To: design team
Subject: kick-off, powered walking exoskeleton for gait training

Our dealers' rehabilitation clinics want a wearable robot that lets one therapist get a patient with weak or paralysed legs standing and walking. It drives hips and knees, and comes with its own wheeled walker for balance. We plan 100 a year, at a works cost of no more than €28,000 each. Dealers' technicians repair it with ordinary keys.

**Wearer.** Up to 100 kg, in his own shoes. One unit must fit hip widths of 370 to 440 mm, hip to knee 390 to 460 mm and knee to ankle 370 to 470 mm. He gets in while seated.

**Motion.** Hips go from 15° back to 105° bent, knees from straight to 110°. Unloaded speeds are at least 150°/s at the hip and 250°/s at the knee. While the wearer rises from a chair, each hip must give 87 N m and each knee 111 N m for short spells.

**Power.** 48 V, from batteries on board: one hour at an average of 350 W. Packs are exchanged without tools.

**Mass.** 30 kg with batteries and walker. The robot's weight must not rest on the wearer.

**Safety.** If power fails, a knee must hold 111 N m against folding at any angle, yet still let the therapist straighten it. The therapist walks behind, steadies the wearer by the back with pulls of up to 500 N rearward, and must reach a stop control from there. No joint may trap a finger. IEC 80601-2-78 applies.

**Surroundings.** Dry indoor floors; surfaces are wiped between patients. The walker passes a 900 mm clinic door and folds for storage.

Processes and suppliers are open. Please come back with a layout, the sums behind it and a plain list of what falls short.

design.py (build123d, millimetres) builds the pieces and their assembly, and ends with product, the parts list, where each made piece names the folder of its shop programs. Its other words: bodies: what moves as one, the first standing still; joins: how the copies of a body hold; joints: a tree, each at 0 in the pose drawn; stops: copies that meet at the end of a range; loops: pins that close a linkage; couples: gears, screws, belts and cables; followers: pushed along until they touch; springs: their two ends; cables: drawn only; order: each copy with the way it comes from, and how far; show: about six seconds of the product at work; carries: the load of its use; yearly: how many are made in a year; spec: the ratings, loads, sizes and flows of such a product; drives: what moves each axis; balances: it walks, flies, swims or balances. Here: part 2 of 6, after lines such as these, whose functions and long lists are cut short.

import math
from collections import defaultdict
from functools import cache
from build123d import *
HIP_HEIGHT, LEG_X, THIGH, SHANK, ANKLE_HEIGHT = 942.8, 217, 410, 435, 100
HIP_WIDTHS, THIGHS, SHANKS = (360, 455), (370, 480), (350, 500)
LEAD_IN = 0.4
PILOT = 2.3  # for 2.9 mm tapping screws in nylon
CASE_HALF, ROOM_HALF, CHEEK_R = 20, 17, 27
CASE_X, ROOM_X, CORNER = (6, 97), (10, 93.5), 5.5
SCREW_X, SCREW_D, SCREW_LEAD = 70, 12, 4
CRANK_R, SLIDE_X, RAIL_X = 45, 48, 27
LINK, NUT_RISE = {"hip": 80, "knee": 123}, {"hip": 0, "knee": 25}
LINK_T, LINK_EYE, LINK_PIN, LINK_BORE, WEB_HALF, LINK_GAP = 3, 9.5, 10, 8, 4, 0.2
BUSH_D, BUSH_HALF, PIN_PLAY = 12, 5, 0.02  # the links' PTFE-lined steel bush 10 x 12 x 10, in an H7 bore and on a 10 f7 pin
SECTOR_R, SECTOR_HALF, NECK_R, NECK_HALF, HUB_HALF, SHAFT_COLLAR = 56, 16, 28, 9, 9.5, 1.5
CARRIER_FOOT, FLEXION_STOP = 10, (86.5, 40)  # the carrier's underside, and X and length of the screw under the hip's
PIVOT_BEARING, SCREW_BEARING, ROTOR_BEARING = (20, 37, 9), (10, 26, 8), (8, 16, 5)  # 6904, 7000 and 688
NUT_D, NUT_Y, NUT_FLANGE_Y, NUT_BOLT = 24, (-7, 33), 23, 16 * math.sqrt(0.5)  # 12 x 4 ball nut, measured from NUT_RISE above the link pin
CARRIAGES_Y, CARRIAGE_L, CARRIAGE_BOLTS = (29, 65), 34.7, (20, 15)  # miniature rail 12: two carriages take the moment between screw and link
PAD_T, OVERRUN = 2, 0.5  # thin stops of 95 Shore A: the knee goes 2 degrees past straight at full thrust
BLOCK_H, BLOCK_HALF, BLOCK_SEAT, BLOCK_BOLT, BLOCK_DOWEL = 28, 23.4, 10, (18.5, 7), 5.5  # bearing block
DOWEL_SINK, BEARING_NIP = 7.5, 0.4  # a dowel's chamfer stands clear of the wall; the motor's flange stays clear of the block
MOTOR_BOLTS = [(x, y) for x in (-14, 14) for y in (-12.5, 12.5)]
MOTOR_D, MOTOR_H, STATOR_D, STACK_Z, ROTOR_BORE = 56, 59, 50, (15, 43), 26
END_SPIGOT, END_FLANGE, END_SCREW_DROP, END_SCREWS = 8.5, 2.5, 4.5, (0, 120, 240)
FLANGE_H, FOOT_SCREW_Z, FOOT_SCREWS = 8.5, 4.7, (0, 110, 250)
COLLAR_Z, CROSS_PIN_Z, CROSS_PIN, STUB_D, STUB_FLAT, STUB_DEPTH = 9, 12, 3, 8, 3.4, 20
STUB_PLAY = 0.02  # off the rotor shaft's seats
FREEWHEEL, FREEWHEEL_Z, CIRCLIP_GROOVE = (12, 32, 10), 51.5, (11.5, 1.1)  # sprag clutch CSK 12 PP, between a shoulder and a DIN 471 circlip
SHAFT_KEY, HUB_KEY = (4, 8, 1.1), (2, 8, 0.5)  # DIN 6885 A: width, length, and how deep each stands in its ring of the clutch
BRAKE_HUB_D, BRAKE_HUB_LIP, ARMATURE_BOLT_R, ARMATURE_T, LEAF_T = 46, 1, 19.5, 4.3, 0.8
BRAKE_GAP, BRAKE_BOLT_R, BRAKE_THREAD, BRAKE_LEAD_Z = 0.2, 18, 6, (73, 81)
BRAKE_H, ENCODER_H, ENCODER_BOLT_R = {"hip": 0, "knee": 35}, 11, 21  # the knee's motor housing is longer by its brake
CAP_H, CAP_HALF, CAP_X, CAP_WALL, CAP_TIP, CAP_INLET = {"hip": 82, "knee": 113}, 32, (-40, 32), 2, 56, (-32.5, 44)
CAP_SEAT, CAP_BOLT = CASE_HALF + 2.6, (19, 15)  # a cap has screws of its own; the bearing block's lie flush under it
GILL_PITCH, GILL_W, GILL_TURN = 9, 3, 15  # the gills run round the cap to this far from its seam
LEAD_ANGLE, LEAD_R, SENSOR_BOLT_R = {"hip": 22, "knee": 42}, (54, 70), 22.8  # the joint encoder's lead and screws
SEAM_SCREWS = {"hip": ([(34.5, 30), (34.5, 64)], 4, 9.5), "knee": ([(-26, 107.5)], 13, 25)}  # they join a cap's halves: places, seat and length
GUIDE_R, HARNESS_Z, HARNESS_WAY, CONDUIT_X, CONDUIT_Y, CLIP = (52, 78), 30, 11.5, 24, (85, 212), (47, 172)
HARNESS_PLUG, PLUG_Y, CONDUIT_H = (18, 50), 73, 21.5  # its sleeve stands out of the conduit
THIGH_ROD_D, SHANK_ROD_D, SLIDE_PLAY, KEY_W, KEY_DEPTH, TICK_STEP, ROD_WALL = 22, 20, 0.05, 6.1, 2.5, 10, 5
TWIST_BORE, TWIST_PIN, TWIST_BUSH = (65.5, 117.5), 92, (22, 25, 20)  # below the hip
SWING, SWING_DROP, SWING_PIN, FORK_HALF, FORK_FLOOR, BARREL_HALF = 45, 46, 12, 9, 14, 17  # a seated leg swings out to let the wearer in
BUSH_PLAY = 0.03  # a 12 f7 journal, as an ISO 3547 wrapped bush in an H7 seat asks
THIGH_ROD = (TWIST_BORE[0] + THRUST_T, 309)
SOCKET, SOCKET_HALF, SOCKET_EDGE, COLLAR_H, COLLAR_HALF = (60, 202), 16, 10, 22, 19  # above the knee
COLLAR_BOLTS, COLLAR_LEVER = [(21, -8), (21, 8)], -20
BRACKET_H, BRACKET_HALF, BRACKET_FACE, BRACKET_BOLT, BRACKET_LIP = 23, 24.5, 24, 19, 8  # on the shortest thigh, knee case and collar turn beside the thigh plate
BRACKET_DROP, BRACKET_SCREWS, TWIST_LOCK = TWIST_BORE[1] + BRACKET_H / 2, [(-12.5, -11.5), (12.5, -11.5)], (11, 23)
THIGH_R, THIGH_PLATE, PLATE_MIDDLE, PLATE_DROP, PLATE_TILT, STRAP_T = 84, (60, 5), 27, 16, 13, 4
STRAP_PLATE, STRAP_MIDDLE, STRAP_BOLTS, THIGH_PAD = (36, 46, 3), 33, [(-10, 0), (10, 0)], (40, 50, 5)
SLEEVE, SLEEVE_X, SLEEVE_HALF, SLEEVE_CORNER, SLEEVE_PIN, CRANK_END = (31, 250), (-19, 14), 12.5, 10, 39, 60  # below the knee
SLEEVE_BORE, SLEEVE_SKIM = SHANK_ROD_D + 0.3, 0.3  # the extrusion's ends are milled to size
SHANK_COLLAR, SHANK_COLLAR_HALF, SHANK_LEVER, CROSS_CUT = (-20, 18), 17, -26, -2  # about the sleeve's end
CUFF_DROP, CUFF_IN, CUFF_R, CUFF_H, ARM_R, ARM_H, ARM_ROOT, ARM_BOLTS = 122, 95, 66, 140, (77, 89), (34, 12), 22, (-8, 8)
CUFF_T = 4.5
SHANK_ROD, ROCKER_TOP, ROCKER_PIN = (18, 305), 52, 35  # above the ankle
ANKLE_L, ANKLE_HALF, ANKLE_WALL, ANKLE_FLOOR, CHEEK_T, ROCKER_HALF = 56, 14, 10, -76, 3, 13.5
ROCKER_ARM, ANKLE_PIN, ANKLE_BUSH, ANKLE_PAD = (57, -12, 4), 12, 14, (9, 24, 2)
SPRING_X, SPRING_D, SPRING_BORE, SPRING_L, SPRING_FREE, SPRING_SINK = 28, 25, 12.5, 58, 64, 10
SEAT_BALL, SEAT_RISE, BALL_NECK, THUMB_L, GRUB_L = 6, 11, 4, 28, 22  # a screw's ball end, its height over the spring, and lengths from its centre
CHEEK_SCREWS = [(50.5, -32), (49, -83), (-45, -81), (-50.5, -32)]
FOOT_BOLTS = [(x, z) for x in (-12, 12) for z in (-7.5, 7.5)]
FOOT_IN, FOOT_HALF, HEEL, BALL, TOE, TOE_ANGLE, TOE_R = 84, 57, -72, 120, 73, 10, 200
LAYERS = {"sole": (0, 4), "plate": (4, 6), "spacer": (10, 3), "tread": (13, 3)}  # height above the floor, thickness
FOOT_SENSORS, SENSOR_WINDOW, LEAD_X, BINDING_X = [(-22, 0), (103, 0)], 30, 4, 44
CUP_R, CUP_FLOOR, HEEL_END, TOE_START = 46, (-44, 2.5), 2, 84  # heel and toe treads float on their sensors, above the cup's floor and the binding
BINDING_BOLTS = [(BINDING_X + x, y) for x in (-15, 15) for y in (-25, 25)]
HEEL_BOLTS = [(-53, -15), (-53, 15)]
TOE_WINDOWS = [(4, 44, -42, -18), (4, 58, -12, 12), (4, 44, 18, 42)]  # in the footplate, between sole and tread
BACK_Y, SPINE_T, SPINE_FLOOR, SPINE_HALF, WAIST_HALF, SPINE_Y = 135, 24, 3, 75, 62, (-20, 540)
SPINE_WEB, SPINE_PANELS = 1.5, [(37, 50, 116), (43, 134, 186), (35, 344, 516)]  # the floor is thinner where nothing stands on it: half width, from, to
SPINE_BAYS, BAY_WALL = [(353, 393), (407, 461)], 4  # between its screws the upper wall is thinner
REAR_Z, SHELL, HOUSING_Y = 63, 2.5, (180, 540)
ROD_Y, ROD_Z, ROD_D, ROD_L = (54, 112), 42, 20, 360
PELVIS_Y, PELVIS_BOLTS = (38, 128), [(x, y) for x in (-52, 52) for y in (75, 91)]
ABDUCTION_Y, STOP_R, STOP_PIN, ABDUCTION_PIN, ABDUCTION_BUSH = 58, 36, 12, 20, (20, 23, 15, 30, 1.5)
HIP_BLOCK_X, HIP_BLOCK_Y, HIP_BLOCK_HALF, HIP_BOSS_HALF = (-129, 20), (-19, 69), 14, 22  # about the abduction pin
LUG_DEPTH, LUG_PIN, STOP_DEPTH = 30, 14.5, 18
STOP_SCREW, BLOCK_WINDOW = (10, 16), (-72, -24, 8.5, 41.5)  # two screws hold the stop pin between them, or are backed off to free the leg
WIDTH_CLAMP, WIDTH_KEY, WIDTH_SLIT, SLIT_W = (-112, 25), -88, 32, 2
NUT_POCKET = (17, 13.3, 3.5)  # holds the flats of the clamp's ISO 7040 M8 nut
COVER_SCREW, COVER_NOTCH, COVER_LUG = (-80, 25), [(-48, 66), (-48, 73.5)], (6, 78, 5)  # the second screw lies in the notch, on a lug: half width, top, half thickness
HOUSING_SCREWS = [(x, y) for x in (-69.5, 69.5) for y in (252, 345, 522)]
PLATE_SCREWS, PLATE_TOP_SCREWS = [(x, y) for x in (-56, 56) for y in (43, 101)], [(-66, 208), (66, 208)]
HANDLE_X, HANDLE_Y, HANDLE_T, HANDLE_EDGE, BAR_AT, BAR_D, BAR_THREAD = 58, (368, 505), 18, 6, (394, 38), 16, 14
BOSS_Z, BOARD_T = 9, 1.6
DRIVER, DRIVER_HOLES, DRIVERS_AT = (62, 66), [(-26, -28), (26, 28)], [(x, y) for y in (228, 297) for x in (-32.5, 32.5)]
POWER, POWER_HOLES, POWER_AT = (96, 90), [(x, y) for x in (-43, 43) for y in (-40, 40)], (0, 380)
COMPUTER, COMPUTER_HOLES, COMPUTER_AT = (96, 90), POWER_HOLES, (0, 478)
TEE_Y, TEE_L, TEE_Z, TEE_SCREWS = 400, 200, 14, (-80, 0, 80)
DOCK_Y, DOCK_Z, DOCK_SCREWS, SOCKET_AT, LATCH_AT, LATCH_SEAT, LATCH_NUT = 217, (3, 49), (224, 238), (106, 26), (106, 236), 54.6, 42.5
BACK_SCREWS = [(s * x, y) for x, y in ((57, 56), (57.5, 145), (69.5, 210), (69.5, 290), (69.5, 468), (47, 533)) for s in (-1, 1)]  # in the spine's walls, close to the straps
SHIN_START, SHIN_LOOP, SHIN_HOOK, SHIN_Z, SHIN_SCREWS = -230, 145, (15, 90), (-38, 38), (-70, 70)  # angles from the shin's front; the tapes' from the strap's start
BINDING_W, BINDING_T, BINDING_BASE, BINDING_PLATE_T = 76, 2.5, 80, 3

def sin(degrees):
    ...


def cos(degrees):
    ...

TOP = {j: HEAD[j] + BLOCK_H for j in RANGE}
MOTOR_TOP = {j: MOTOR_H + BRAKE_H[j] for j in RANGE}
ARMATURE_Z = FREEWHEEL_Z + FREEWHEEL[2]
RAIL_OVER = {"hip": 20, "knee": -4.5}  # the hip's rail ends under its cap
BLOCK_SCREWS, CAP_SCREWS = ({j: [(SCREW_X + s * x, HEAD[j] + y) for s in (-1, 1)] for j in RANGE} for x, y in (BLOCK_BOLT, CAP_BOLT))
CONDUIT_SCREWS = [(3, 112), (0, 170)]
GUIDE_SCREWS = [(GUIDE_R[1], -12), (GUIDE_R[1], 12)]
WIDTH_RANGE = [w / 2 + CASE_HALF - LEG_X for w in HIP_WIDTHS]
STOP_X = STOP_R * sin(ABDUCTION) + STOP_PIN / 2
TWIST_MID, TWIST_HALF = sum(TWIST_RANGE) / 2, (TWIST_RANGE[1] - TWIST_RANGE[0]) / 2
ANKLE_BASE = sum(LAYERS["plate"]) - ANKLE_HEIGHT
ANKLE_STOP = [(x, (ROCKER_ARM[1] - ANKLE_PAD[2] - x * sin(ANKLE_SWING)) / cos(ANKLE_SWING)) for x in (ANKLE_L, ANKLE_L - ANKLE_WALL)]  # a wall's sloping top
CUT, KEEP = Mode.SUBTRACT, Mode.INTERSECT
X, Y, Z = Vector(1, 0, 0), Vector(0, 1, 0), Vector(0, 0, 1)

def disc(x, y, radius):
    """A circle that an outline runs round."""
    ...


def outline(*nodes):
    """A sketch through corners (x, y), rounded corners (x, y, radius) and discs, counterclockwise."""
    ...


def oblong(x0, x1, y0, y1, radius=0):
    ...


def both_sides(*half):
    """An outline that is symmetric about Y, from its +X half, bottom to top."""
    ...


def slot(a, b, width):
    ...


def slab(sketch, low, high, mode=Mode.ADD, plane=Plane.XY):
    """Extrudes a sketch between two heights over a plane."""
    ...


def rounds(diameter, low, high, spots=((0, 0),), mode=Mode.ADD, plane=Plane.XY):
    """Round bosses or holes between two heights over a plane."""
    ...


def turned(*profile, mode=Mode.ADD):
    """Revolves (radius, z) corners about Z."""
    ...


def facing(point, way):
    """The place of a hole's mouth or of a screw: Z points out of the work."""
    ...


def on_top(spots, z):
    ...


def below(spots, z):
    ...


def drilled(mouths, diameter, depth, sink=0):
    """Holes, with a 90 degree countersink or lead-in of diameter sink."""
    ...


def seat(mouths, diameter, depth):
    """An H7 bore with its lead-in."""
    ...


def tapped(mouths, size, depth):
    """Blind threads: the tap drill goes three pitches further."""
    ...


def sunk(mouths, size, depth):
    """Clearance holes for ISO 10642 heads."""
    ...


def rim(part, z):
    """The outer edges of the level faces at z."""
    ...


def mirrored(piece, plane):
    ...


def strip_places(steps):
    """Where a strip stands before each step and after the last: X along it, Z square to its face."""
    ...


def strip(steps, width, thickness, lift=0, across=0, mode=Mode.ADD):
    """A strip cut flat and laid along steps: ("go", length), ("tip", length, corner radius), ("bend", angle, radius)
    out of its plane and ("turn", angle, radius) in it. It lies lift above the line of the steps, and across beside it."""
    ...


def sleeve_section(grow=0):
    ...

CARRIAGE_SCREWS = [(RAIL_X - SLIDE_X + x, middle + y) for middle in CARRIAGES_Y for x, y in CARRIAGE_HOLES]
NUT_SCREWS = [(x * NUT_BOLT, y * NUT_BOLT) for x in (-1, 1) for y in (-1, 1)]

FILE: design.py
def nut_carrier(joint):
    axis, face, under, end = SCREW_X - SLIDE_X, NUT_RISE[joint] + NUT_FLANGE_Y, NUT_RISE[joint] + CARRIER_FOOT, CARRIAGES_Y[1] + 13
    with BuildPart() as carrier:
        slab(outline(disc(0, 0, 9.7), (9.7, under, 3.5), (axis + 18, under), (axis + 18, face), (-2, face, 3.5), (-6.6, end - 18, 6), (-6.6, end, 3), (-36, end, 3), (-36, 15, 6)), -WEB_HALF, WEB_HALF)
        slab(outline(disc(0, 0, 9.7), (9.7, under, 3.5), (axis, under), (axis, face), (axis - 18, face)), -BUSH_HALF, BUSH_HALF)
        slab(oblong(axis - 18, axis + 18, under, face), -15, 15)
        drilled([facing((axis, face, 0), Y)], NUT_D + 0.5, 20)  # the nut finds its own place before its screws are tightened
        drilled([facing((axis + x, face, z), Y) for x, z in NUT_SCREWS], 4, face - under)
        seat([Pos(0, 0, BUSH_HALF)], BUSH_D, 2 * BUSH_HALF)
        drilled(on_top(CARRIAGE_SCREWS, WEB_HALF), 3.4, 2 * WEB_HALF)
        drilled(on_top(CARRIAGE_SCREWS, WEB_HALF) + below(CARRIAGE_SCREWS, -WEB_HALF), 6.5, 1)
    return carrier.part


def make_hip_nut_carrier():
    return nut_carrier("hip")


def make_knee_nut_carrier():
    return nut_carrier("knee")


def make_bearing_block():  # Z along the screw
    with BuildPart() as block:
        slab(oblong(-BLOCK_HALF, BLOCK_HALF, -ROOM_HALF, ROOM_HALF, 1), 0, BLOCK_H)
        seat([Pos(0, 0, BLOCK_H)], SCREW_BEARING[1], BLOCK_H - BLOCK_SEAT)
        rounds(22, BLOCK_SEAT - 1, BLOCK_H, mode=CUT)
        rounds(14, 0, BLOCK_H, mode=CUT)
        tapped(on_top(MOTOR_BOLTS, BLOCK_H), 4, 9)
        for (across, up), size, depth in ((BLOCK_BOLT, 4, 12), (CAP_BOLT, 3, 6)):
            tapped([facing((x * across, y * ROOM_HALF, up), Y * y) for x in (-1, 1) for y in (-1, 1)], size, depth)
        seat([facing((0, y * ROOM_HALF, BLOCK_DOWEL), Y * y) for y in (-1, 1)], 6, DOWEL_SINK)
        drilled(below(NUT_SCREWS, 0), 8.5, 4)  # room for the heads of the nut's screws
    return block.part


def make_stop_pad():  # open on one side: the knee's screw is laid in there, and the hip's shutter passes
    with BuildPart() as pad:
        slab(outline((-11, -6.5, 1), (11, -6.5, 1), disc(0, 0, 11)), 0, PAD_T)
        slab(slot((0, 0), (0, -20), SCREW_D + 1), 0, PAD_T, CUT)
    return pad.part


def end_screw_places(joint):
    rows = ((MOTOR_TOP[joint] - END_SCREW_DROP, END_SCREWS), (FOOT_SCREW_Z, FOOT_SCREWS))
    return [Rot(0, 0, a) * facing((MOTOR_D / 2 - 0.3, 0, z), X) for z, angles in rows for a in angles]


MOTOR_FLANGE = [(11, -2), (12.6, -2), (12.98, -1.6), (12.98, BEARING_NIP), (STATOR_D / 2, BEARING_NIP), (STATOR_D / 2, FLANGE_H - 0.5), (STATOR_D / 2 - 0.5, FLANGE_H), (11, FLANGE_H)]


def make_motor_flange():  # its pilot clamps the outer rings of the screw's bearings
    with BuildPart() as flange:
        turned(*MOTOR_FLANGE)
        drilled(on_top(MOTOR_BOLTS, FLANGE_H), 4.5, FLANGE_H)
        drilled(on_top(MOTOR_BOLTS, FLANGE_H), 7.5, 4)
        tapped([Rot(0, 0, a) * facing((STATOR_D / 2, 0, FOOT_SCREW_Z), X) for a in FOOT_SCREWS], 3, 7)
    return flange.part


STATOR_SEAT = STATOR_D / 2 + 0.025
LEAD_NOTCH = (9, STACK_Z[1] + 1)  # width and floor


def housing_profile(joint):
    top = MOTOR_TOP[joint]
    return [(MOTOR_D / 2, BEARING_NIP), (MOTOR_D / 2, top), (STATOR_SEAT + 0.5, top), (STATOR_SEAT, top - 0.5), (STATOR_SEAT, STACK_Z[0]), (23.5, STACK_Z[0]),
            (23.5, FLANGE_H), (STATOR_SEAT, FLANGE_H), (STATOR_SEAT, BEARING_NIP + 0.5), (STATOR_SEAT + 0.5, BEARING_NIP)]


def motor_housing(joint):  # it lifts off the flange with the stator in it
    with BuildPart() as housing:
        turned(*housing_profile(joint))
        slab(oblong(LEAD_NOTCH[1], MOTOR_TOP[joint] + 5, -LEAD_NOTCH[0] / 2, LEAD_NOTCH[0] / 2, 2.5), 0, MOTOR_D, CUT, Plane.ZY)
        drilled([p * Pos(0, 0, 0.3) for p in end_screw_places(joint)], 3.4, 5, 2.24 * 3 + 0.6)
    return housing.part


def make_motor_housing():
    return motor_housing("hip")


def make_knee_motor_housing():
    return motor_housing("knee")


BEARING_SEAT = [(ROTOR_BEARING[1] / 2 + LEAD_IN, -END_SPIGOT), (ROTOR_BEARING[1] / 2, LEAD_IN - END_SPIGOT), (ROTOR_BEARING[1] / 2, ROTOR_BEARING[2] - END_SPIGOT), (6.5, ROTOR_BEARING[2] - END_SPIGOT)]
END_PLATE = [BEARING_SEAT[0], (24.5, -END_SPIGOT), (25, 0.5 - END_SPIGOT), (25, 0), (MOTOR_D / 2, 0), (MOTOR_D / 2, END_FLANGE), (6.5, END_FLANGE), *BEARING_SEAT[:0:-1]]
ENCODER_SCREWS, BRAKE_SCREWS, ARMATURE_SCREWS = ([(r * cos(a + turn), r * sin(a + turn)) for a in END_SCREWS] for r, turn in ((ENCODER_BOLT_R, 30), (BRAKE_BOLT_R, 90), (ARMATURE_BOLT_R, 60)))


def make_motor_end_plate():  # the encoder stands on it, and the knee's brake hangs under it
    with BuildPart() as plate:
        turned(*END_PLATE)
        drilled(on_top(ENCODER_SCREWS, END_FLANGE), 3, END_FLANGE + END_SPIGOT)
        sunk(on_top(BRAKE_SCREWS, END_FLANGE), 3, END_FLANGE + END_SPIGOT)
        tapped([Rot(0, 0, a) * facing((STATOR_D / 2, 0, -END_SCREW_DROP), X) for a in END_SCREWS], 3, 7)
    return plate.part


def rotor_profile(joint):
    end, r, stub = MOTOR_TOP[joint] + END_FLANGE + ENCODER_H - 2.5, ROTOR_BORE / 2 - 0.015, (STUB_D - STUB_PLAY) / 2
    steps = [(r, STACK_Z[0]), (r, STACK_Z[1] - 0.5), (r - 0.5, STACK_Z[1])]
    if BRAKE_H[joint]:
        clutch, shoulder = (FREEWHEEL[0] - STUB_PLAY) / 2, FREEWHEEL[0] / 2 + 2
        steps += [(shoulder, STACK_Z[1]), (shoulder, FREEWHEEL_Z), (clutch, FREEWHEEL_Z), (clutch, ARMATURE_Z + 2.5), (clutch - 0.5, ARMATURE_Z + 3)]
    return [(0, COLLAR_Z), (14.5, COLLAR_Z), (14.5, STACK_Z[0]), *steps, (stub, steps[-1][1]), (stub, end - 0.5), (stub - 0.5, end), (0, end)]


KEY_FLOORS = {"Shaft key": FREEWHEEL[0] / 2 + SHAFT_KEY[2] - SHAFT_KEY[0], "Hub key": FREEWHEEL[1] / 2 - HUB_KEY[2]}
KEY_PLACES = {key: Plane(origin=(x, 0, FREEWHEEL_Z + FREEWHEEL[2] / 2), x_dir=Z, z_dir=X) for key, x in KEY_FLOORS.items()}


def key_face(key):
    width, length, _ = key
    return slot(((width - length) / 2, 0), ((length - width) / 2, 0), width)


def rotor_shaft(joint):  # heights from the motor housing's foot
    with BuildPart() as shaft:
        turned(*rotor_profile(joint))
        seat(below([(0, 0)], COLLAR_Z), STUB_D, STUB_DEPTH)
        drilled([facing((14.5, 0, CROSS_PIN_Z), X)], CROSS_PIN, 29)  # a pin through the ball screw's end carries the torque
        slab(oblong(STUB_FLAT, 10, -5, 5), MOTOR_TOP[joint] + END_FLANGE, 120, CUT)  # drives the encoder
        if BRAKE_H[joint]:
            slab(key_face(SHAFT_KEY), 0, SHAFT_KEY[0], CUT, KEY_PLACES["Shaft key"])
            add(ring(CIRCLIP_GROOVE[0], FREEWHEEL[0] + 1, ARMATURE_Z, ARMATURE_Z + CIRCLIP_GROOVE[1]), mode=CUT)
    return shaft.part


def make_hip_rotor_shaft():
    return rotor_shaft("hip")


def make_knee_rotor_shaft():
    return rotor_shaft("knee")


BRAKE_HUB = [(FREEWHEEL[1] / 2 - 1.5, FREEWHEEL_Z - BRAKE_HUB_LIP), (BRAKE_HUB_D / 2, FREEWHEEL_Z - BRAKE_HUB_LIP), (BRAKE_HUB_D / 2, ARMATURE_Z), (FREEWHEEL[1] / 2 + LEAD_IN, ARMATURE_Z),
             (FREEWHEEL[1] / 2, ARMATURE_Z - LEAD_IN), (FREEWHEEL[1] / 2, FREEWHEEL_Z), (FREEWHEEL[1] / 2 - 1.5, FREEWHEEL_Z)]


def make_brake_hub():  # keyed to the clutch's outer ring, which lies in 32 H7 between its lip and the armature
    with BuildPart() as hub:
        turned(*BRAKE_HUB)
        slab(oblong(0, KEY_FLOORS["Hub key"] + HUB_KEY[0], -HUB_KEY[0] / 2, HUB_KEY[0] / 2), 0, ARMATURE_Z, CUT)
        drilled(on_top(ARMATURE_SCREWS, ARMATURE_Z), 3, FREEWHEEL[2] + BRAKE_HUB_LIP)
    return hub.part


SHAFT_HALF = HUB_HALF + PIVOT_BEARING[2]
SHAFT_END = [(10.005, HUB_HALF), (10.005, SHAFT_HALF - 1), (9.5, SHAFT_HALF), (6, SHAFT_HALF)]
SHAFT_MIDDLE = [(10.02, 1 - HUB_HALF), (10.02, HUB_HALF - SHAFT_COLLAR), (12, HUB_HALF - SHAFT_COLLAR), (12, HUB_HALF)]
JOINT_SHAFT = [(r, -z) for r, z in SHAFT_END[::-1]] + SHAFT_MIDDLE + SHAFT_END


def make_joint_shaft():  # 0.04 tight in the crank up to its collar, k5 in the bearings
    with BuildPart() as shaft:
        turned(*JOINT_SHAFT)
    return shaft.part


def cap_body(joint, wall):
    """Half of the oval bullet round the motor, from its tip on the case's sides to its crown; the origin is the motor's foot."""
    r, top, tip = CAP_HALF - wall, CAP_H[joint] - wall, CASE_HALF + 1.5 - wall
    flank = [(tip, -CAP_TIP), (r, -18, 130), (r, top - 36, 120), (r - 2.5, top, 14 - wall)]
    rear, front, section = CAP_X[0] + CAP_HALF, CAP_X[1] - CAP_HALF, outline((0, -CAP_TIP), *flank, (0, top))
    with BuildPart() as body:
        slab(section, -front, -rear, plane=Plane.ZY)
        for x, way in ((front, Y), (rear, -Y)):
            revolve(Plane.ZY.offset(-x) * section, Axis((x, 0, 0), way), 90)
    return body.part


@cache
def half_cap(joint):
    near, far, inner, outer, front = CASE_X[0] - SCREW_X, CASE_X[1] - SCREW_X, CASE_HALF + 0.1, CAP_SEAT, CAP_X[1]
    if joint == "knee":  # the collar's tongue lies on the case's front, and carries a raised block
        collar, case = outline((-30, -32, 4), (far + 3.5, -CAP_TIP + 2), (far + 3.5, -2), (far - 2, 5), (-30, 5)), oblong(-80, far + 0.3, -80, 0.3)
        rib, rib_half = outline((far + 1, 3 - CAP_TIP), (front + 3, 3 - CAP_TIP, 2), (front + 3, -2, 2), (far + 1, 9)), 17
    else:  # a rib runs up the seam
        collar, case = outline((near - 3, -50), (far + 3.5, -20), (far + 3.5, -2), (far - 2, 5), (-34, 27), (near - 3, 22.5, 10)), oblong(near - 0.3, far + 0.3, -80, 0.3)
        rib, rib_half = outline((front - 8, 8), (front + 7, 22, 3), (front + 7, CAP_H[joint] - 10, 5), (front - 8, CAP_H[joint] - 4)), 8
    screws = [(x - SCREW_X, y - TOP[joint]) for x, y in CAP_SCREWS[joint]]
    with BuildPart() as hollow:
        add(cap_body(joint, CAP_WALL))
        rounds(10, CASE_HALF, CAP_HALF, screws, CUT)
    with BuildPart() as cap:
        slab(collar, 0, outer)
        chamfer(rim(cap, outer), 1)
        slab(rib, 0, rib_half)
        add(cap_body(joint, 0))
        add(hollow.part, mode=CUT)
        slab(case, -inner, inner, CUT)
        if joint == "hip":
            slab(oblong(0, 60, -80, -17), -inner, inner, CUT)
            slab(oblong(near + 5, -20, 0, RAIL_OVER[joint] + 0.6), 0, ROOM_HALF + 0.5, CUT)
        rows = range(8, CAP_H[joint] - 18, GILL_PITCH)
        vents = [(y, 15) for y in rows] + [(-8, 8), (-16, 8), (-24, 7), (-32, 5)]
        slab(Sketch() + [slot((-3 - reach, y), (-3 + reach, y), GILL_W) for y, reach in vents], 23, 40, CUT)
        corners = [(18, front + 5, y) for y in rows[1:]] + [(CAP_X[0] - 5, -24, y) for y in rows[3:] if joint == "hip"]
        slab(Sketch() + [slot((x0, y), (x1, y), GILL_W) for x0, x1, y in corners], GILL_TURN, 40, CUT)
        rounds(10, CASE_HALF, outer, screws)
        rounds(6.6, outer, 40, screws, CUT)
        rounds(3.4, 0, 40, screws, CUT)
        if joint == "knee":
            rounds(9, 0, SEAM_SCREWS[joint][1] + 1, SEAM_SCREWS[joint][0])
    return cap.part


def cap_half(joint, half, inlet=False):
    """Half A takes the heads of the seam's screws, and B their threads. The hip's cable comes in through the inner half."""
    spots, head, length = SEAM_SCREWS[joint]
    with BuildPart() as cap:
        if half == "A":
            add(half_cap(joint))
            rounds(3.2, 0, CAP_HALF, spots, CUT)
            rounds(6.2, head, CAP_HALF, spots, CUT)
        else:
            mirror(half_cap(joint), about=Plane.XY)
            rounds(PILOT, head - length - 1, 0, spots, CUT)
        if inlet:  # open to the seam, so the cable is laid in with its plug
            slab(slot(CAP_INLET, (CAP_X[0] - 5, CAP_INLET[1]), 9), -40, 40, CUT)
    return cap.part


def make_knee_cap_a():
    return cap_half("knee", "A")


def make_knee_cap_b():
    return cap_half("knee", "B")


def make_hip_cap_a():
    return cap_half("hip", "A")


def make_hip_cap_b():
    return cap_half("hip", "B")


def make_hip_inlet_cap_a():
    return cap_half("hip", "A", inlet=True)


def make_hip_inlet_cap_b():
    return cap_half("hip", "B", inlet=True)


SENSOR_SCREWS = [(-SENSOR_BOLT_R, 0), (SENSOR_BOLT_R, 0)]


def make_pivot_cover():  # over the joint encoder and its lead, which runs along Y
    with BuildPart() as cover:
        slab(outline(disc(0, 0, CHEEK_R + 0.5), disc(0, LEAD_R[1], 9)), 0, 7)
        fillet(rim(cover, 7), 2.5)
        slab(outline(disc(0, 0, 18.5), disc(0, LEAD_R[1], 5)), 0, 5.3, CUT)
        slab(oblong(-26.2, 26.2, -4.3, 4.3, 3), 0, 1.5, CUT)
        drilled(on_top(SENSOR_SCREWS, 7), 3.4, 7)
        slab(Sketch() + [slot((s * SENSOR_BOLT_R, 0), (s * 35, 0), 6.6) for s in (-1, 1)], 4, 7, CUT)
    return cover.part


def harness_way(x):
    """A channel that is open toward the lid: its piece is screwed down over the finished harness."""
    return slot((x, -HARNESS_WAY), (x, HARNESS_Z - CASE_HALF), HARNESS_WAY)


def make_hip_cable_guide():  # X from the hip's pivot
    height = HARNESS_Z - CASE_HALF
    with BuildPart() as guide:
        rounds(40, 0, 5, [(GUIDE_R[1], 0)])
        chamfer(rim(guide, 5), 2)
        slab(outline((-8, 0), (8, 0), disc(0, height, 8)), GUIDE_R[0], GUIDE_R[1] + 20, plane=Plane.YZ)
        slab(harness_way(0), 0, 120, CUT, Plane.YZ)
        drilled([facing((GUIDE_R[0], 0, height), -X), facing((GUIDE_R[1] + 20, 0, height), X)], HARNESS_WAY, 1, HARNESS_WAY + 2)
        drilled(on_top(GUIDE_SCREWS, 5), 3.4, 5)
    return guide.part


@cache
def make_conduit_right():  # holds the harness's plug on the knee's lid, and the clip of its loop
    height, (low, high) = HARNESS_Z - CASE_HALF, CONDUIT_Y
    with BuildPart() as conduit:
        slab(outline((-6, 0), (CONDUIT_X + 12, 0), (CONDUIT_X + 12, CONDUIT_H, 11), (8, CONDUIT_H, 14), (-6, 8, 3)), -high, -low, plane=Plane.XZ)
        slab(outline((high - 26, CONDUIT_H + 1), (high + 1, 6), (high + 1, CONDUIT_H + 1)), -10, 40, CUT, Plane.YZ)
        slab(outline((CONDUIT_X, 0), (CLIP[0] + 8, 0), disc(CLIP[0], height, 8), (CONDUIT_X, height + 8)), -CLIP[1] - 6, -CLIP[1] + 6, plane=Plane.XZ)
        slab(harness_way(CLIP[0]), -high, -low, CUT, Plane.XZ)
        drilled([facing((CLIP[0], CLIP[1] + 6 * side, height), Y * side) for side in (-1, 1)], HARNESS_WAY, 1, HARNESS_WAY + 2)
        slab(slot((CONDUIT_X, -height), (CONDUIT_X, height), HARNESS_PLUG[0]), 26 - high, -low, CUT, Plane.XZ)
        slab(oblong(CONDUIT_X - 10, CONDUIT_X + 10, low + 14, low + 34), 0, height - HARNESS_PLUG[0] / 2)  # a saddle under the socket
        slab(outline((high - 27, -1), (high - 3, -1), (high - 3, 4), (high - 27, 14)), CONDUIT_X - 6, CONDUIT_X + 6, CUT, Plane.YZ)
        rounds(8.4, 4, 25, CONDUIT_SCREWS, CUT)
        drilled(on_top(CONDUIT_SCREWS, 4), 4.5, 4)
    return conduit.part


def make_conduit_left():
    return mirrored(make_conduit_right(), Plane.XY)


# ======== Thigh and shank: Z up the limb, X forward
THIGH_KEY = [length - SOCKET[1] - COLLAR_H / 2 for length in THIGHS]  # the key screw's places below the hip
SHANK_KEY = [length - SLEEVE[1] + SHANK_COLLAR[0] / 2 for length in SHANKS]  # and above the ankle


def scale_ticks(key):
    return [key[0] + k * TICK_STEP for k in range(round((key[1] - key[0]) / TICK_STEP) + 1)]


def keyed_rod(diameter, low, high, keys, ticks=True):
    """A ground, thick-walled tube with key slots on +Y. A slot's ends stop the slide, and its floor carries the scale."""
    r, floor, bore = (diameter - SLIDE_PLAY) / 2, diameter / 2 - KEY_DEPTH, diameter / 2 - ROD_WALL
    with BuildPart() as rod:
        turned((bore, low), (r - 1, low), (r, low + 1), (r, high - 1), (r - 1, high), (bore, high))
        for key in keys:
            slab(slot((key[0], 0), (key[1], 0), KEY_W), floor, diameter, CUT, Plane.ZX)
            if ticks:
                slab(Sketch() + [slot((z, -1.5), (z, 1.5), 1) for z in scale_ticks(key)], floor - 0.2, floor, CUT, Plane.ZX)
    return rod.part


@cache
def make_thigh_rod_left():
    with BuildPart() as rod:
        add(keyed_rod(THIGH_ROD_D, -THIGH_ROD[1], -THIGH_ROD[0], [(-THIGH_KEY[1], -THIGH_KEY[0])]))
        drilled([Rot(0, 0, -TWIST_MID) * facing((0, 15, -TWIST_PIN), Y)], 6, 30)
    return rod.part


def make_thigh_rod_right():
    return mirrored(make_thigh_rod_left(), Plane.XZ)


def make_shank_rod():
    with BuildPart() as rod:
        add(keyed_rod(SHANK_ROD_D, *SHANK_ROD, [SHANK_KEY]))
        drilled([facing((0, 15, ROCKER_PIN), Y)], 6, 30)
    return rod.part


def make_thigh_collar():  # the lever and the key screw are on +Y; it is turned over for the other leg
    half, h = COLLAR_HALF, COLLAR_H / 2
    with BuildPart() as collar:
        slab(outline((-28, -12, 3), (-12, -12, 6), (-8, -half, 4), (12, -half, 8), (28, -14, 4), (28, 14, 4), (12, half, 8), (-8, half, 4), (-12, 12, 6), (-28, 12, 3)), -h, h)
        seat([Pos(0, 0, h)], THIGH_ROD_D, COLLAR_H)
        drilled(on_top(COLLAR_BOLTS, h), 5.5, COLLAR_H)
        drilled([facing((COLLAR_LEVER, 12, 0), Y)], 6, 24)
        drilled([facing((COLLAR_LEVER, 12, 0), Y)], 6.6, 12)
        drilled([facing((0, half, 0), Y)], 6, half)
        slab(oblong(-30, 0, -SLIT_W / 2, SLIT_W / 2), -h, h, CUT)
    return collar.part


def make_thigh_bracket():
    """Its lips straddle the barrel and pass the cuff's torque to the hip; the face on -Y carries the thigh plate.
    The slit clamp on +Y locks the leg's rotation. It is turned round for the other leg."""
    h, half, (lug, screw) = BRACKET_H / 2, BRACKET_HALF, TWIST_LOCK
    with BuildPart() as bracket:
        slab(both_sides((half, -BRACKET_FACE, 2), (half, 12, 3), (lug, 12, CORNER), (lug, screw + 7, 3)), -h, h + BRACKET_LIP)
        slab(oblong(-BARREL_HALF - 0.05, BARREL_HALF + 0.05, -40, 40), h, h + BRACKET_LIP, CUT)
        seat([Pos(0, 0, h)], THIGH_ROD_D, BRACKET_H)
        tapped([facing((s * BRACKET_BOLT, -BRACKET_FACE, 0), -Y) for s in (-1, 1)], 5, 13)
        drilled(below(BRACKET_SCREWS, -h), 4.5, BRACKET_H)
        drilled(below(BRACKET_SCREWS, -h), 7.5, 4.5)
        drilled([facing((lug, screw, 0), X)], 6, 2 * lug)
        drilled([facing((lug, screw, 0), X)], 6.6, lug)
        slab(oblong(-SLIT_W / 2, SLIT_W / 2, 0, 40), -h, h, CUT)
    return bracket.part


THIGH_PLATE_STEPS = [("tip", 52, 6), ("bend", -80, THIGH_R), ("tip", 16, 12)]
THIGH_PLATE_HOLES = [(PLATE_MIDDLE + s * BRACKET_BOLT * cos(PLATE_TILT), up * (PLATE_DROP + s * BRACKET_BOLT * sin(PLATE_TILT))) for s in (-1, 1) for up in (-1, 1)]
STRAP_SCREWS = [(STRAP_MIDDLE + x, y) for x, y in STRAP_BOLTS]


def make_strap_plate():  # clamps the thigh strap to the thigh plate
    with BuildPart() as plate:
        slab(centred(STRAP_PLATE, 5), 0, STRAP_PLATE[2])
        sunk(on_top(STRAP_BOLTS, STRAP_PLATE[2]), 4, STRAP_PLATE[2])
    return plate.part


def make_thigh_pad():
    with BuildPart() as pad:
        slab(centred(THIGH_PAD, 6), 0, THIGH_PAD[2])
    return pad.part


def make_thigh_plate():
    with BuildPart() as plate:
        strip(THIGH_PLATE_STEPS, *THIGH_PLATE)
        sunk(below(THIGH_PLATE_HOLES, 0), 5, THIGH_PLATE[1])
        drilled(below(STRAP_SCREWS, 0), 4, THIGH_PLATE[1])
    return plate.part


def make_shank_sleeve():  # an extruded section
    with BuildPart() as sleeve:
        slab(sleeve_section(-SLEEVE_SKIM), -SLEEVE[1], -SLEEVE[0])
        slab(sleeve_section(), SHANK_COLLAR[1] + 0.5 - SLEEVE[1], -CRANK_END - 0.5)
        rounds(SLEEVE_BORE, -SLEEVE[1], 0, mode=CUT)
        drilled([facing((0, 15, -SLEEVE_PIN), Y)], 6, 30)
    return sleeve.part


def make_shank_collar():  # the upper screw grips the sleeve, the lever below it the rod
    (low, high), half = SHANK_COLLAR, SHANK_COLLAR_HALF
    with BuildPart() as collar:
        slab(outline((-33, -half, 2), (18, -half, 14), (18, half, 14), (-33, half, 2)), low, high)
        slab(sleeve_section(0.03 - SLEEVE_SKIM), 0, high, CUT)
        seat(below([(0, 0)], low), SHANK_ROD_D, -low)
        mouths = [facing((SHANK_LEVER, half, z / 2), Y) for z in SHANK_COLLAR]
        drilled(mouths, 6.6, 2 * half)
        drilled([facing((0, half, low / 2), Y)], 6, 2 * half)
        slab(oblong(-35, 0, -SLIT_W / 2, SLIT_W / 2), low, high, CUT)
        slab(oblong(-35, CROSS_CUT, -half, half), 0, SLIT_W, CUT)  # parts the two pairs of jaws
    return collar.part


# Two set screws in the outer front corner press the sleeve into the opposite one.
ARM_SET_SCREWS = [Pos(SLEEVE_X[1] - SLEEVE_CORNER, SLEEVE_HALF - SLEEVE_CORNER) * Rot(0, 0, 45) * facing((SLEEVE_CORNER + 10, 0, z), X) for z in (-9, 9)]

def make_cuff_arm():  # reaches round to the shin's front, on -Y; it is turned over for the other leg
    (inner, outer), (root, tip) = ARM_R, ARM_H
    end = -CUFF_IN - 16
    with BuildPart() as arm:
        slab(outline((-27, -17, 10), (22, -17, 12), (inner, -48, 52), (inner, end, 2), (outer, end, 4), (outer, -40, 62), (24, 17, 24), (-27, 17, 10)), -root / 2, root / 2)
        slab(outline((-30, -root / 2), (ARM_ROOT, -root / 2), (outer, -tip / 2), (outer, tip / 2), (ARM_ROOT, root / 2), (-30, root / 2)), -30, 130, KEEP, Plane.XZ)
        slab(sleeve_section(0.3), -root, root, CUT)  # takes the bar as extruded
        drilled([facing((outer, y - CUFF_IN, 0), X) for y in ARM_BOLTS], 5, outer - inner)
        drilled([mouth * Pos(0, 0, 5) for mouth in ARM_SET_SCREWS], 6, 17)
    return arm.part


SHELL_HOLES = [Rot(0, 0, angle) * facing((CUFF_R + 0.5, 0, z), -X) for angle in SHIN_SCREWS for z in SHIN_Z]


def make_shin_shell():
    with BuildPart() as shell:
        turned((CUFF_R, -CUFF_H / 2), (CUFF_R + CUFF_T, -CUFF_H / 2), (CUFF_R + CUFF_T, CUFF_H / 2), (CUFF_R, CUFF_H / 2))
        slab(oblong(10, 120, -CUFF_H / 2 + 1, CUFF_H / 2 - 1, 14), -90, 90, KEEP, Plane.XZ)
        slab(oblong(-17, 17, -7, 7, 3), CUFF_R, ARM_R[0], plane=Plane.YZ)
        mouths = [facing((CUFF_R + 0.5, y, 0), -X) for y in ARM_BOLTS]
        for holes, size in ((mouths, 5), (SHELL_HOLES, 4)):
            sunk(holes, size, 12)
            drilled([m * Pos(0, 0, 4) for m in holes], 2.24 * size, 4)
    return shell.part


# ======== Ankle and foot
def make_ankle_rocker():
    arm, under, over = ROCKER_ARM
    with BuildPart() as rocker:
        slab(both_sides((arm, under, 2), (arm, over, 5), (14, over, 6), (14, ROCKER_TOP, 3)), -ROCKER_HALF, ROCKER_HALF)
        chamfer(rim(rocker, ROCKER_HALF) + rim(rocker, -ROCKER_HALF), 1.5)
        seat([Pos(0, 0, ROCKER_HALF)], ANKLE_BUSH, 2 * ROCKER_HALF)
        seat([facing((0, ROCKER_TOP, 0), Y)], SHANK_ROD_D, ROCKER_TOP - SHANK_ROD[0])
        seat([Pos(0, ROCKER_PIN, ROCKER_HALF)], 6, 2 * ROCKER_HALF)
        drilled([facing((s * SPRING_X, over, 0), Y) for s in (-1, 1)], 8, over - under)
    return rocker.part


def make_ankle_housing():  # the rocker lands flat on a pad on each wall
    inner = ANKLE_L - ANKLE_WALL
    with BuildPart() as housing:
        slab(outline((-ANKLE_L, ANKLE_BASE, 14), (ANKLE_L, ANKLE_BASE, 3), *ANKLE_STOP, (inner, ANKLE_FLOOR, CORNER),
                     (-inner, ANKLE_FLOOR, CORNER), *[(-x, y) for x, y in ANKLE_STOP[::-1]]), -ANKLE_HALF, ANKLE_HALF)
        drilled([facing((s * SPRING_X, ANKLE_FLOOR, 0), Y) for s in (-1, 1)], SPRING_D + 0.5, SPRING_SINK)
        drilled([facing((x, ANKLE_BASE, z), -Y) for x, z in FOOT_BOLTS], 5, ANKLE_FLOOR - ANKLE_BASE)
        tapped(on_top(CHEEK_SCREWS, ANKLE_HALF) + below(CHEEK_SCREWS, -ANKLE_HALF), 4, 9.5)
    return housing.part


def make_ankle_pad():
    with BuildPart() as pad:
        slab(centred(ANKLE_PAD, 1), 0, ANKLE_PAD[2])
    return pad.part


ANKLE_SPAN, ANKLE_THREAD = ANKLE_HALF + CHEEK_T, 11
ANKLE_JOURNAL, ANKLE_LAND = (ANKLE_PIN - BUSH_PLAY) / 2, ANKLE_PIN / 2 + 0.018
ANKLE_AXLE = [(0, -ANKLE_SPAN), (ANKLE_PIN / 2 - 0.4, -ANKLE_SPAN), (ANKLE_JOURNAL, 0.4 - ANKLE_SPAN), (ANKLE_JOURNAL, ROCKER_HALF), (ANKLE_LAND, ANKLE_HALF), (ANKLE_LAND, ANKLE_SPAN),
              (10, ANKLE_SPAN), (10, ANKLE_SPAN + 1.5), (9.5, ANKLE_SPAN + 2), (0, ANKLE_SPAN + 2)]


def make_ankle_pin():  # f7 but for the land under its head, which is pressed into the outer cheek; a screw and washer keep it on the inner side
    with BuildPart() as pin:
        turned(*ANKLE_AXLE)
        tapped(below([(0, 0)], -ANKLE_SPAN), 5, ANKLE_THREAD)
    return pin.part


def make_ankle_cheek():
    with BuildPart() as cheek:
        slab(outline((-ANKLE_L, ANKLE_BASE, 14), (ANKLE_L, ANKLE_BASE, 3), (ANKLE_L, -22, 4), (12, 18, 10), (-36, 18, 8), (-ANKLE_L, -16, 10)), 0, CHEEK_T)
        rounds(ANKLE_PIN, 0, CHEEK_T, mode=CUT)
        rounds(4.5, 0, CHEEK_T, CHEEK_SCREWS, CUT)
    return cheek.part


SPRING_SEAT = [(0, -8), (5.3, -8), (6.1, -7), (6.1, 0), (SPRING_D / 2 - 1, 0), (SPRING_D / 2 - 1, 3), (4.5, SEAT_RISE + 1.5)]
CUP_D, CUP_POINT = SEAT_BALL + 0.2, SEAT_RISE - SEAT_BALL / 2 / sin(59)  # the ball lies in a drill's 118 degree cone
SPRING_CUP = [(CUP_D / 2, SPRING_SEAT[-1][1]), (CUP_D / 2, CUP_POINT + CUP_D / 2 * cos(59) / sin(59)), (0, CUP_POINT)]


def make_spring_seat():  # it swivels on the adjusting screw's ball, and stays square on its spring
    with BuildPart() as button:
        turned(*SPRING_SEAT, *SPRING_CUP)
    return button.part


def make_ankle_spring():
    return ring(SPRING_BORE, SPRING_D, 0, SPRING_L)


FOOT_STEPS = [("go", BALL), ("bend", TOE_ANGLE, TOE_R)]


def foot_panels(name):
    """The flat rear part and the toe part of a layer of the foot: X forward, the ankle on +Y. Spacer and tread begin ahead of the binding."""
    edge = FOOT_IN + ANKLE_SPAN
    if name in ("sole", "plate"):
        outrigger = [(85, FOOT_HALF, 25), (ANKLE_L + 2, edge, 8), (-ANKLE_L + 8, edge, 8), (-ANKLE_L + 8, 50, 8)]
        rear = outline(disc(HEEL + CUP_R, 0, CUP_R), (85, -FOOT_HALF, 200), (BALL, -FOOT_HALF), (BALL, FOOT_HALF), *outrigger)
    else:
        rear = oblong(TOE_START, BALL, -FOOT_HALF, FOOT_HALF)
    return rear, outline((0, -FOOT_HALF), (TOE, -FOOT_HALF + 4, 52), (TOE, FOOT_HALF - 4, 52), (0, FOOT_HALF))


def foot_layer(name):
    """A layer of the foot with its turned-up toe; the origin is on the floor, level with the ankle."""
    (low, thickness), (heel, toe) = LAYERS[name], foot_panels(name)
    with BuildPart() as layer:
        slab(heel, low, low + thickness)
        revolve(Plane.YZ.offset(BALL) * oblong(-FOOT_HALF, FOOT_HALF, low, low + thickness), Axis((BALL, 0, TOE_R), -Y), TOE_ANGLE)
        slab(toe, low, low + thickness, plane=Plane(strip_places(FOOT_STEPS)[-1]))
    return layer.part


@cache
def make_sole_left():
    return foot_layer("sole")


def make_sole_right():
    return mirrored(make_sole_left(), Plane.XZ)


def toe_windows():
    return Sketch() + [oblong(*window, 8) for window in TOE_WINDOWS]


@cache
def make_footplate_left():
    low, thickness = LAYERS["plate"]
    with BuildPart() as plate:
        add(foot_layer("plate"))
        sunk(below([(x, FOOT_IN + z) for x, z in FOOT_BOLTS], low), 5, thickness)
        drilled(below(BINDING_BOLTS + HEEL_BOLTS, low), 4, thickness)
        slab(toe_windows(), low, low + thickness, CUT, Plane(strip_places(FOOT_STEPS)[-1]))
    return plate.part


def make_footplate_right():
    return mirrored(make_footplate_left(), Plane.XZ)


def sensor_way(spot):
    """The window for a sensor, and the way of its lead to the binding's middle."""
    with BuildSketch() as way:
        with Locations(spot):
            Circle(SENSOR_WINDOW / 2)
        add(slot(spot, (BINDING_X, 0), 6))
    return way.sketch


@cache
def make_sensor_spacer_left():  # soft foam, so that the load goes through the sensor
    with BuildPart() as spacer:
        add(foot_layer("spacer"))
        slab(sensor_way(FOOT_SENSORS[1]), 0, 20, CUT)
    return spacer.part


def make_sensor_spacer_right():
    return mirrored(make_sensor_spacer_left(), Plane.XZ)


def make_tread():
    return foot_layer("tread")


def make_heel_spacer():
    with BuildPart() as spacer:
        slab(oblong(CUP_FLOOR[0] + 1, HEEL_END, -36, 36, 3), 0, LAYERS["spacer"][1])
        slab(sensor_way(FOOT_SENSORS[0]), 0, 20, CUT)
    return spacer.part


def make_heel_tread():
    with BuildPart() as tread:
        slab(outline(disc(HEEL + CUP_R, 0, CUP_R - 4.5), (HEEL_END, -CUP_R, 3), (HEEL_END, CUP_R, 3)), 0, LAYERS["tread"][1])
    return tread.part


def make_heel_cup():
    centre, (edge, floor) = HEEL + CUP_R, CUP_FLOOR
    with BuildPart() as cup:
        rounds(2 * CUP_R, 0, floor, [(centre, 0)])
        slab(oblong(edge, 40, -60, 60), 0, floor, CUT)
        with Locations((centre, 0)):
            add(ring(2 * CUP_R - 7, 2 * CUP_R, 0, 51))
        slab(outline((-80, 0), (centre - 12, 0), (centre - 16, 51, 10), (-80, 51)), -60, 60, KEEP, Plane.XZ)
        slab(Sketch() + [oblong(y - 9, y + 9, 17, 33, 4) for y in (-15, 15)], -90, -55, CUT, Plane.YZ)
        sunk(on_top(HEEL_BOLTS, floor), 4, floor)
    return cup.part


def make_binding_plate():
    with BuildPart() as plate:
        slab(oblong(BINDING_X - 30, BINDING_X + 30, -36, 36, 5), 0, BINDING_PLATE_T)
        sunk(on_top(BINDING_BOLTS, BINDING_PLATE_T), 4, BINDING_PLATE_T)
    return plate.part


# ======== Pelvis and backpack
def board_screws():
    boards = [(at, DRIVER_HOLES) for at in DRIVERS_AT] + [(POWER_AT, POWER_HOLES), (COMPUTER_AT, COMPUTER_HOLES)]
    return [(at[0] + x, at[1] + y) for at, holes in boards for x, y in holes]


def make_spine():  # a tray that carries the boards
    (low, high), wall = SPINE_Y, SPINE_HALF - 10.5
    with BuildPart() as spine:
        slab(both_sides((WAIST_HALF + 12, low, 8), (WAIST_HALF, 30, 30), (WAIST_HALF, 160, 30), (SPINE_HALF, 190, 20), (SPINE_HALF, high, 8)), 0, SPINE_T)
        slab(both_sides((WAIST_HALF - 9, PELVIS_Y[1], 7), (WAIST_HALF - 9, 162, 30), (wall, 189, 12), (wall, high - 14, 7)), SPINE_FLOOR, SPINE_T, CUT)
        slab(oblong(-43, 43, PELVIS_Y[0] + 6, PELVIS_Y[1] - 6, 7), SPINE_FLOOR, SPINE_T, CUT)
        slab(oblong(-90, 90, low - 5, PELVIS_Y[0]), 4, SPINE_T, CUT)
        bays = [oblong(BAY_WALL - SPINE_HALF, SPINE_HALF - BAY_WALL, *bay, 6) for bay in SPINE_BAYS] + [oblong(-32, 32, high - 30, high - BAY_WALL, 6)]
        slab(Sketch() + bays, SPINE_FLOOR, SPINE_T, CUT)
        slab(Sketch() + [oblong(-half, half, *span, 9) for half, *span in SPINE_PANELS], SPINE_WEB, SPINE_FLOOR, CUT)
        drilled(below([spot for spot in harness_screws()["shoulder"] if abs(spot[0]) < SPINE_HALF], 0), 9, SPINE_FLOOR)  # room for the back plate's nuts
        rounds(8, SPINE_FLOOR, BOSS_Z, board_screws())
        for x, y in board_screws():  # a boss beside a wall is webbed to it
            for gap, turn in ((wall - x, 0), (wall + x, 180), (high - 14 - y, 90)):
                if gap < 10:
                    web = outline((gap + 2, -9), (gap + 2, 9), (gap, 9), (gap, 4, 4.5), disc(0, 0, 4), (gap, -4, 4.5), (gap, -9))
                    slab(Pos(x, y) * Rot(0, 0, turn) * web, SPINE_FLOOR, BOSS_Z)
        drilled(on_top(board_screws(), BOSS_Z), 3, BOSS_Z)
        tapped(on_top(PELVIS_BOLTS, SPINE_T), 6, 16)
        tapped(on_top(HOUSING_SCREWS, SPINE_T), 4, 11)
        drilled(on_top([(s * HANDLE_X, y) for s in (-1, 1) for y in HANDLE_Y], SPINE_FLOOR), 6.6, SPINE_FLOOR)
        tapped(below(BACK_SCREWS, 0), 4, 9)
        tapped([facing((s * SPINE_HALF, y, TEE_Z), X * s) for s in (-1, 1) for y in [TEE_Y + t for t in TEE_SCREWS] + list(DOCK_SCREWS)], 4, 10.5)
    return spine.part


def make_pelvis_block():  # Z from the spine's back
    depth = REAR_Z - SPINE_T
    with BuildPart() as block:
        slab(oblong(-WAIST_HALF, WAIST_HALF, *PELVIS_Y, 4), 0, depth)
        slab(oblong(-37, 37, PELVIS_Y[0] + 4, PELVIS_Y[1] - 4, 7), 0, depth, CUT)
        seat([facing((WAIST_HALF, y, ROD_Z - SPINE_T), X) for y in ROD_Y], ROD_D, 2 * WAIST_HALF)
        drilled(on_top(PELVIS_BOLTS, depth), 6.6, depth)
        drilled(on_top(PELVIS_BOLTS, depth), 11, depth - 12)
        drilled(on_top([(s * 45, y) for s in (-1, 1) for y in ROD_Y], depth), 8, REAR_Z - ROD_Z)
        tapped(on_top(PLATE_SCREWS, depth), 4, 10)
    return block.part


WIDTH_KEYS = [sorted(s * (LEG_X + WIDTH_KEY + end) for end in WIDTH_RANGE) for s in (-1, 1)]


def make_width_rod():
    return keyed_rod(ROD_D, -ROD_L / 2, ROD_L / 2, WIDTH_KEYS, ticks=False)


def make_hip_block():  # X outward from the abduction pin; it is turned round for the other side
    (x0, x1), (y0, y1), half, boss = HIP_BLOCK_X, HIP_BLOCK_Y, HIP_BLOCK_HALF, HIP_BOSS_HALF
    rods, lug, (lug_w, lug_top, lug_half) = [y - ABDUCTION_Y for y in ROD_Y], COVER_NOTCH[1][0], COVER_LUG
    with BuildPart() as block:
        slab(outline((x0, y0, 3), (x1, y0, 16), (x1, y1, 14), (x0, y1, 3)), -half, half)
        slab(Pos(lug, 0) * both_sides((lug_w + 6, y1 - 1), (lug_w + 6, y1), (lug_w, y1, CORNER), (lug_w, lug_top, 3)), -lug_half, lug_half)
        rounds(34, -boss, boss)
        slab(oblong(*BLOCK_WINDOW, CORNER), -half, half, CUT)
        seat([Pos(0, 0, boss)], ABDUCTION_BUSH[1], 2 * boss)
        slab(slot((STOP_PIN / 2 - STOP_X, STOP_R), (STOP_X - STOP_PIN / 2, STOP_R), STOP_PIN + 1), -half, half, CUT)
        seat([facing((x0, y, 0), -X) for y in rods], ROD_D, 111)
        drilled([facing((x1, STOP_R, 0), X)], STOP_SCREW[0], x1 - BLOCK_WINDOW[1] + CORNER)
        drilled([facing((x0, STOP_R, 0), -X)], 8.5, BLOCK_WINDOW[0] - x0 + CORNER)  # way for the inner stop screw's key
        for side in (-1, 1):
            slab(Pos(*WIDTH_CLAMP) * centred(NUT_POCKET, 3.5), *sorted((side * half, side * (half - NUT_POCKET[2]))), CUT)
        drilled(on_top([WIDTH_CLAMP], half), 9, 2 * half)
        drilled(on_top([(WIDTH_KEY, rods[0])], half), 6, 2 * half)
        tapped(on_top([COVER_SCREW], half) + below([COVER_SCREW], -half), 4, 9.5)
        drilled(on_top(COVER_NOTCH[1:], lug_half), 4, 2 * lug_half)
        slab(oblong(x0 - 1, x0 + WIDTH_SLIT, y0 - 1, y1 + 1), -SLIT_W / 2, SLIT_W / 2, CUT)
    return block.part


PIN_HEAD = 2 * (HIP_BOSS_HALF + ABDUCTION_BUSH[4]) + 0.1
ABDUCTION_PROFILE = [(0, 0.5 - LUG_DEPTH), (9, 0.5 - LUG_DEPTH), (9.98, 1.5 - LUG_DEPTH), (9.98, PIN_HEAD), (15, PIN_HEAD), (15, PIN_HEAD + 7), (14, PIN_HEAD + 8), (0, PIN_HEAD + 8)]
SPANNER_HOLES, ABDUCTION_BORE = [(-8, 0), (8, 0)], (12, 72)


def make_abduction_pin():  # Z from the lug's face
    with BuildPart() as pin:
        turned(*ABDUCTION_PROFILE)
        drilled(below([(0, 0)], ABDUCTION_PROFILE[0][1]), *ABDUCTION_BORE)
        drilled([facing((12, 0, -LUG_PIN), X)], 6.4, 24)
        drilled(on_top(SPANNER_HOLES, PIN_HEAD + 8), 3.5, 4)
    return pin.part


def hip_cover_body(wall):
    x0, x1 = HIP_BLOCK_X[0] - 3 + wall, HIP_BLOCK_X[1] + 7.5 - wall
    section = lambda shoulder: outline((wall - 25, -20 - wall), (84 - wall, -20 - wall), (84 - wall, 25 - wall, shoulder - wall), (wall - 25, 25 - wall, 12 - wall))
    band, blend = HIP_BLOCK_X[0] + 12, HIP_BLOCK_X[0] + 25
    with BuildPart() as body:
        slab(section(32), blend, x1, plane=Plane.YZ)
        fillet([e for e in body.faces().sort_by(Axis.X)[-1].edges() if e.center().Z > -19], 10 - wall)
        loft([Plane.YZ.offset(band) * section(16), Plane.YZ.offset(blend) * section(32)])  # the shoulder rises to a band at the inner end
        slab(section(16), x0, band, plane=Plane.YZ)
    return body.part


@cache
def make_hip_cover_right():
    with BuildPart() as cover:
        add(hip_cover_body(0))
        add(hip_cover_body(SHELL), mode=CUT)
        turned((0, 23), (23, 23), (20, 31), (0, 31))  # the ring round the pin's head
        rounds(35, 0, 22.9, mode=CUT)
        rounds(32, 0, 40, mode=CUT)
        rounds(13, HIP_BLOCK_HALF, 24, [COVER_SCREW])
        rounds(8.6, HIP_BLOCK_HALF + 4, 30, [COVER_SCREW], CUT)
        slab(outline((HIP_BLOCK_Y[1] + 0.3, COVER_LUG[2]), (80, COVER_LUG[2]), (75.5, 13), (HIP_BLOCK_Y[1] + 0.3, 18.5)), COVER_NOTCH[1][0] - 8, COVER_NOTCH[1][0] + 8, plane=Plane.YZ)
        slab(slot(*COVER_NOTCH, 12), COVER_LUG[2] + 3, 30, CUT)  # the window in its shoulder
        rounds(4.5, 0, 30, [COVER_SCREW, COVER_NOTCH[1]], CUT)
        rounds(10, 0, 30, [WIDTH_CLAMP], CUT)  # for the key of the width lock
        slab(slot((STOP_R, 0), (STOP_R, -30), STOP_SCREW[0] + 1), 15, 40, CUT, Plane.YZ)  # and of the abduction stop
        for y in ROD_Y:
            slab(slot((y - ABDUCTION_Y, -30), (y - ABDUCTION_Y, 0), ROD_D + 2), HIP_BLOCK_X[0] - 5, HIP_BLOCK_X[0], CUT, Plane.YZ)
    return cover.part


def make_hip_cover_left():
    return mirrored(make_hip_cover_right(), Plane.YZ)


HANDLE_POSTS = [(s * HANDLE_X, y) for s in (-1, 1) for y in HANDLE_Y]
DOME_Z, CORD_SOCKET, SWITCH_DEPTH = REAR_Z + 17, (-54, 42), 33
STOP_BUTTON, POWER_SWITCH = (0, 450), (0, 492)  # on the dome, under the thumbs of the therapist at the handles
SEAM_Y, DOME_STEP, DOME_SCREWS = 326, REAR_Z + 10, [(-32, 468), (32, 468)]
GROMMET_X, GROMMET_TOP, HIP_CABLE_AT, KNEE_CABLE_AT = (16, 48), SPINE_T + 20, (41, 32), (25, 35)
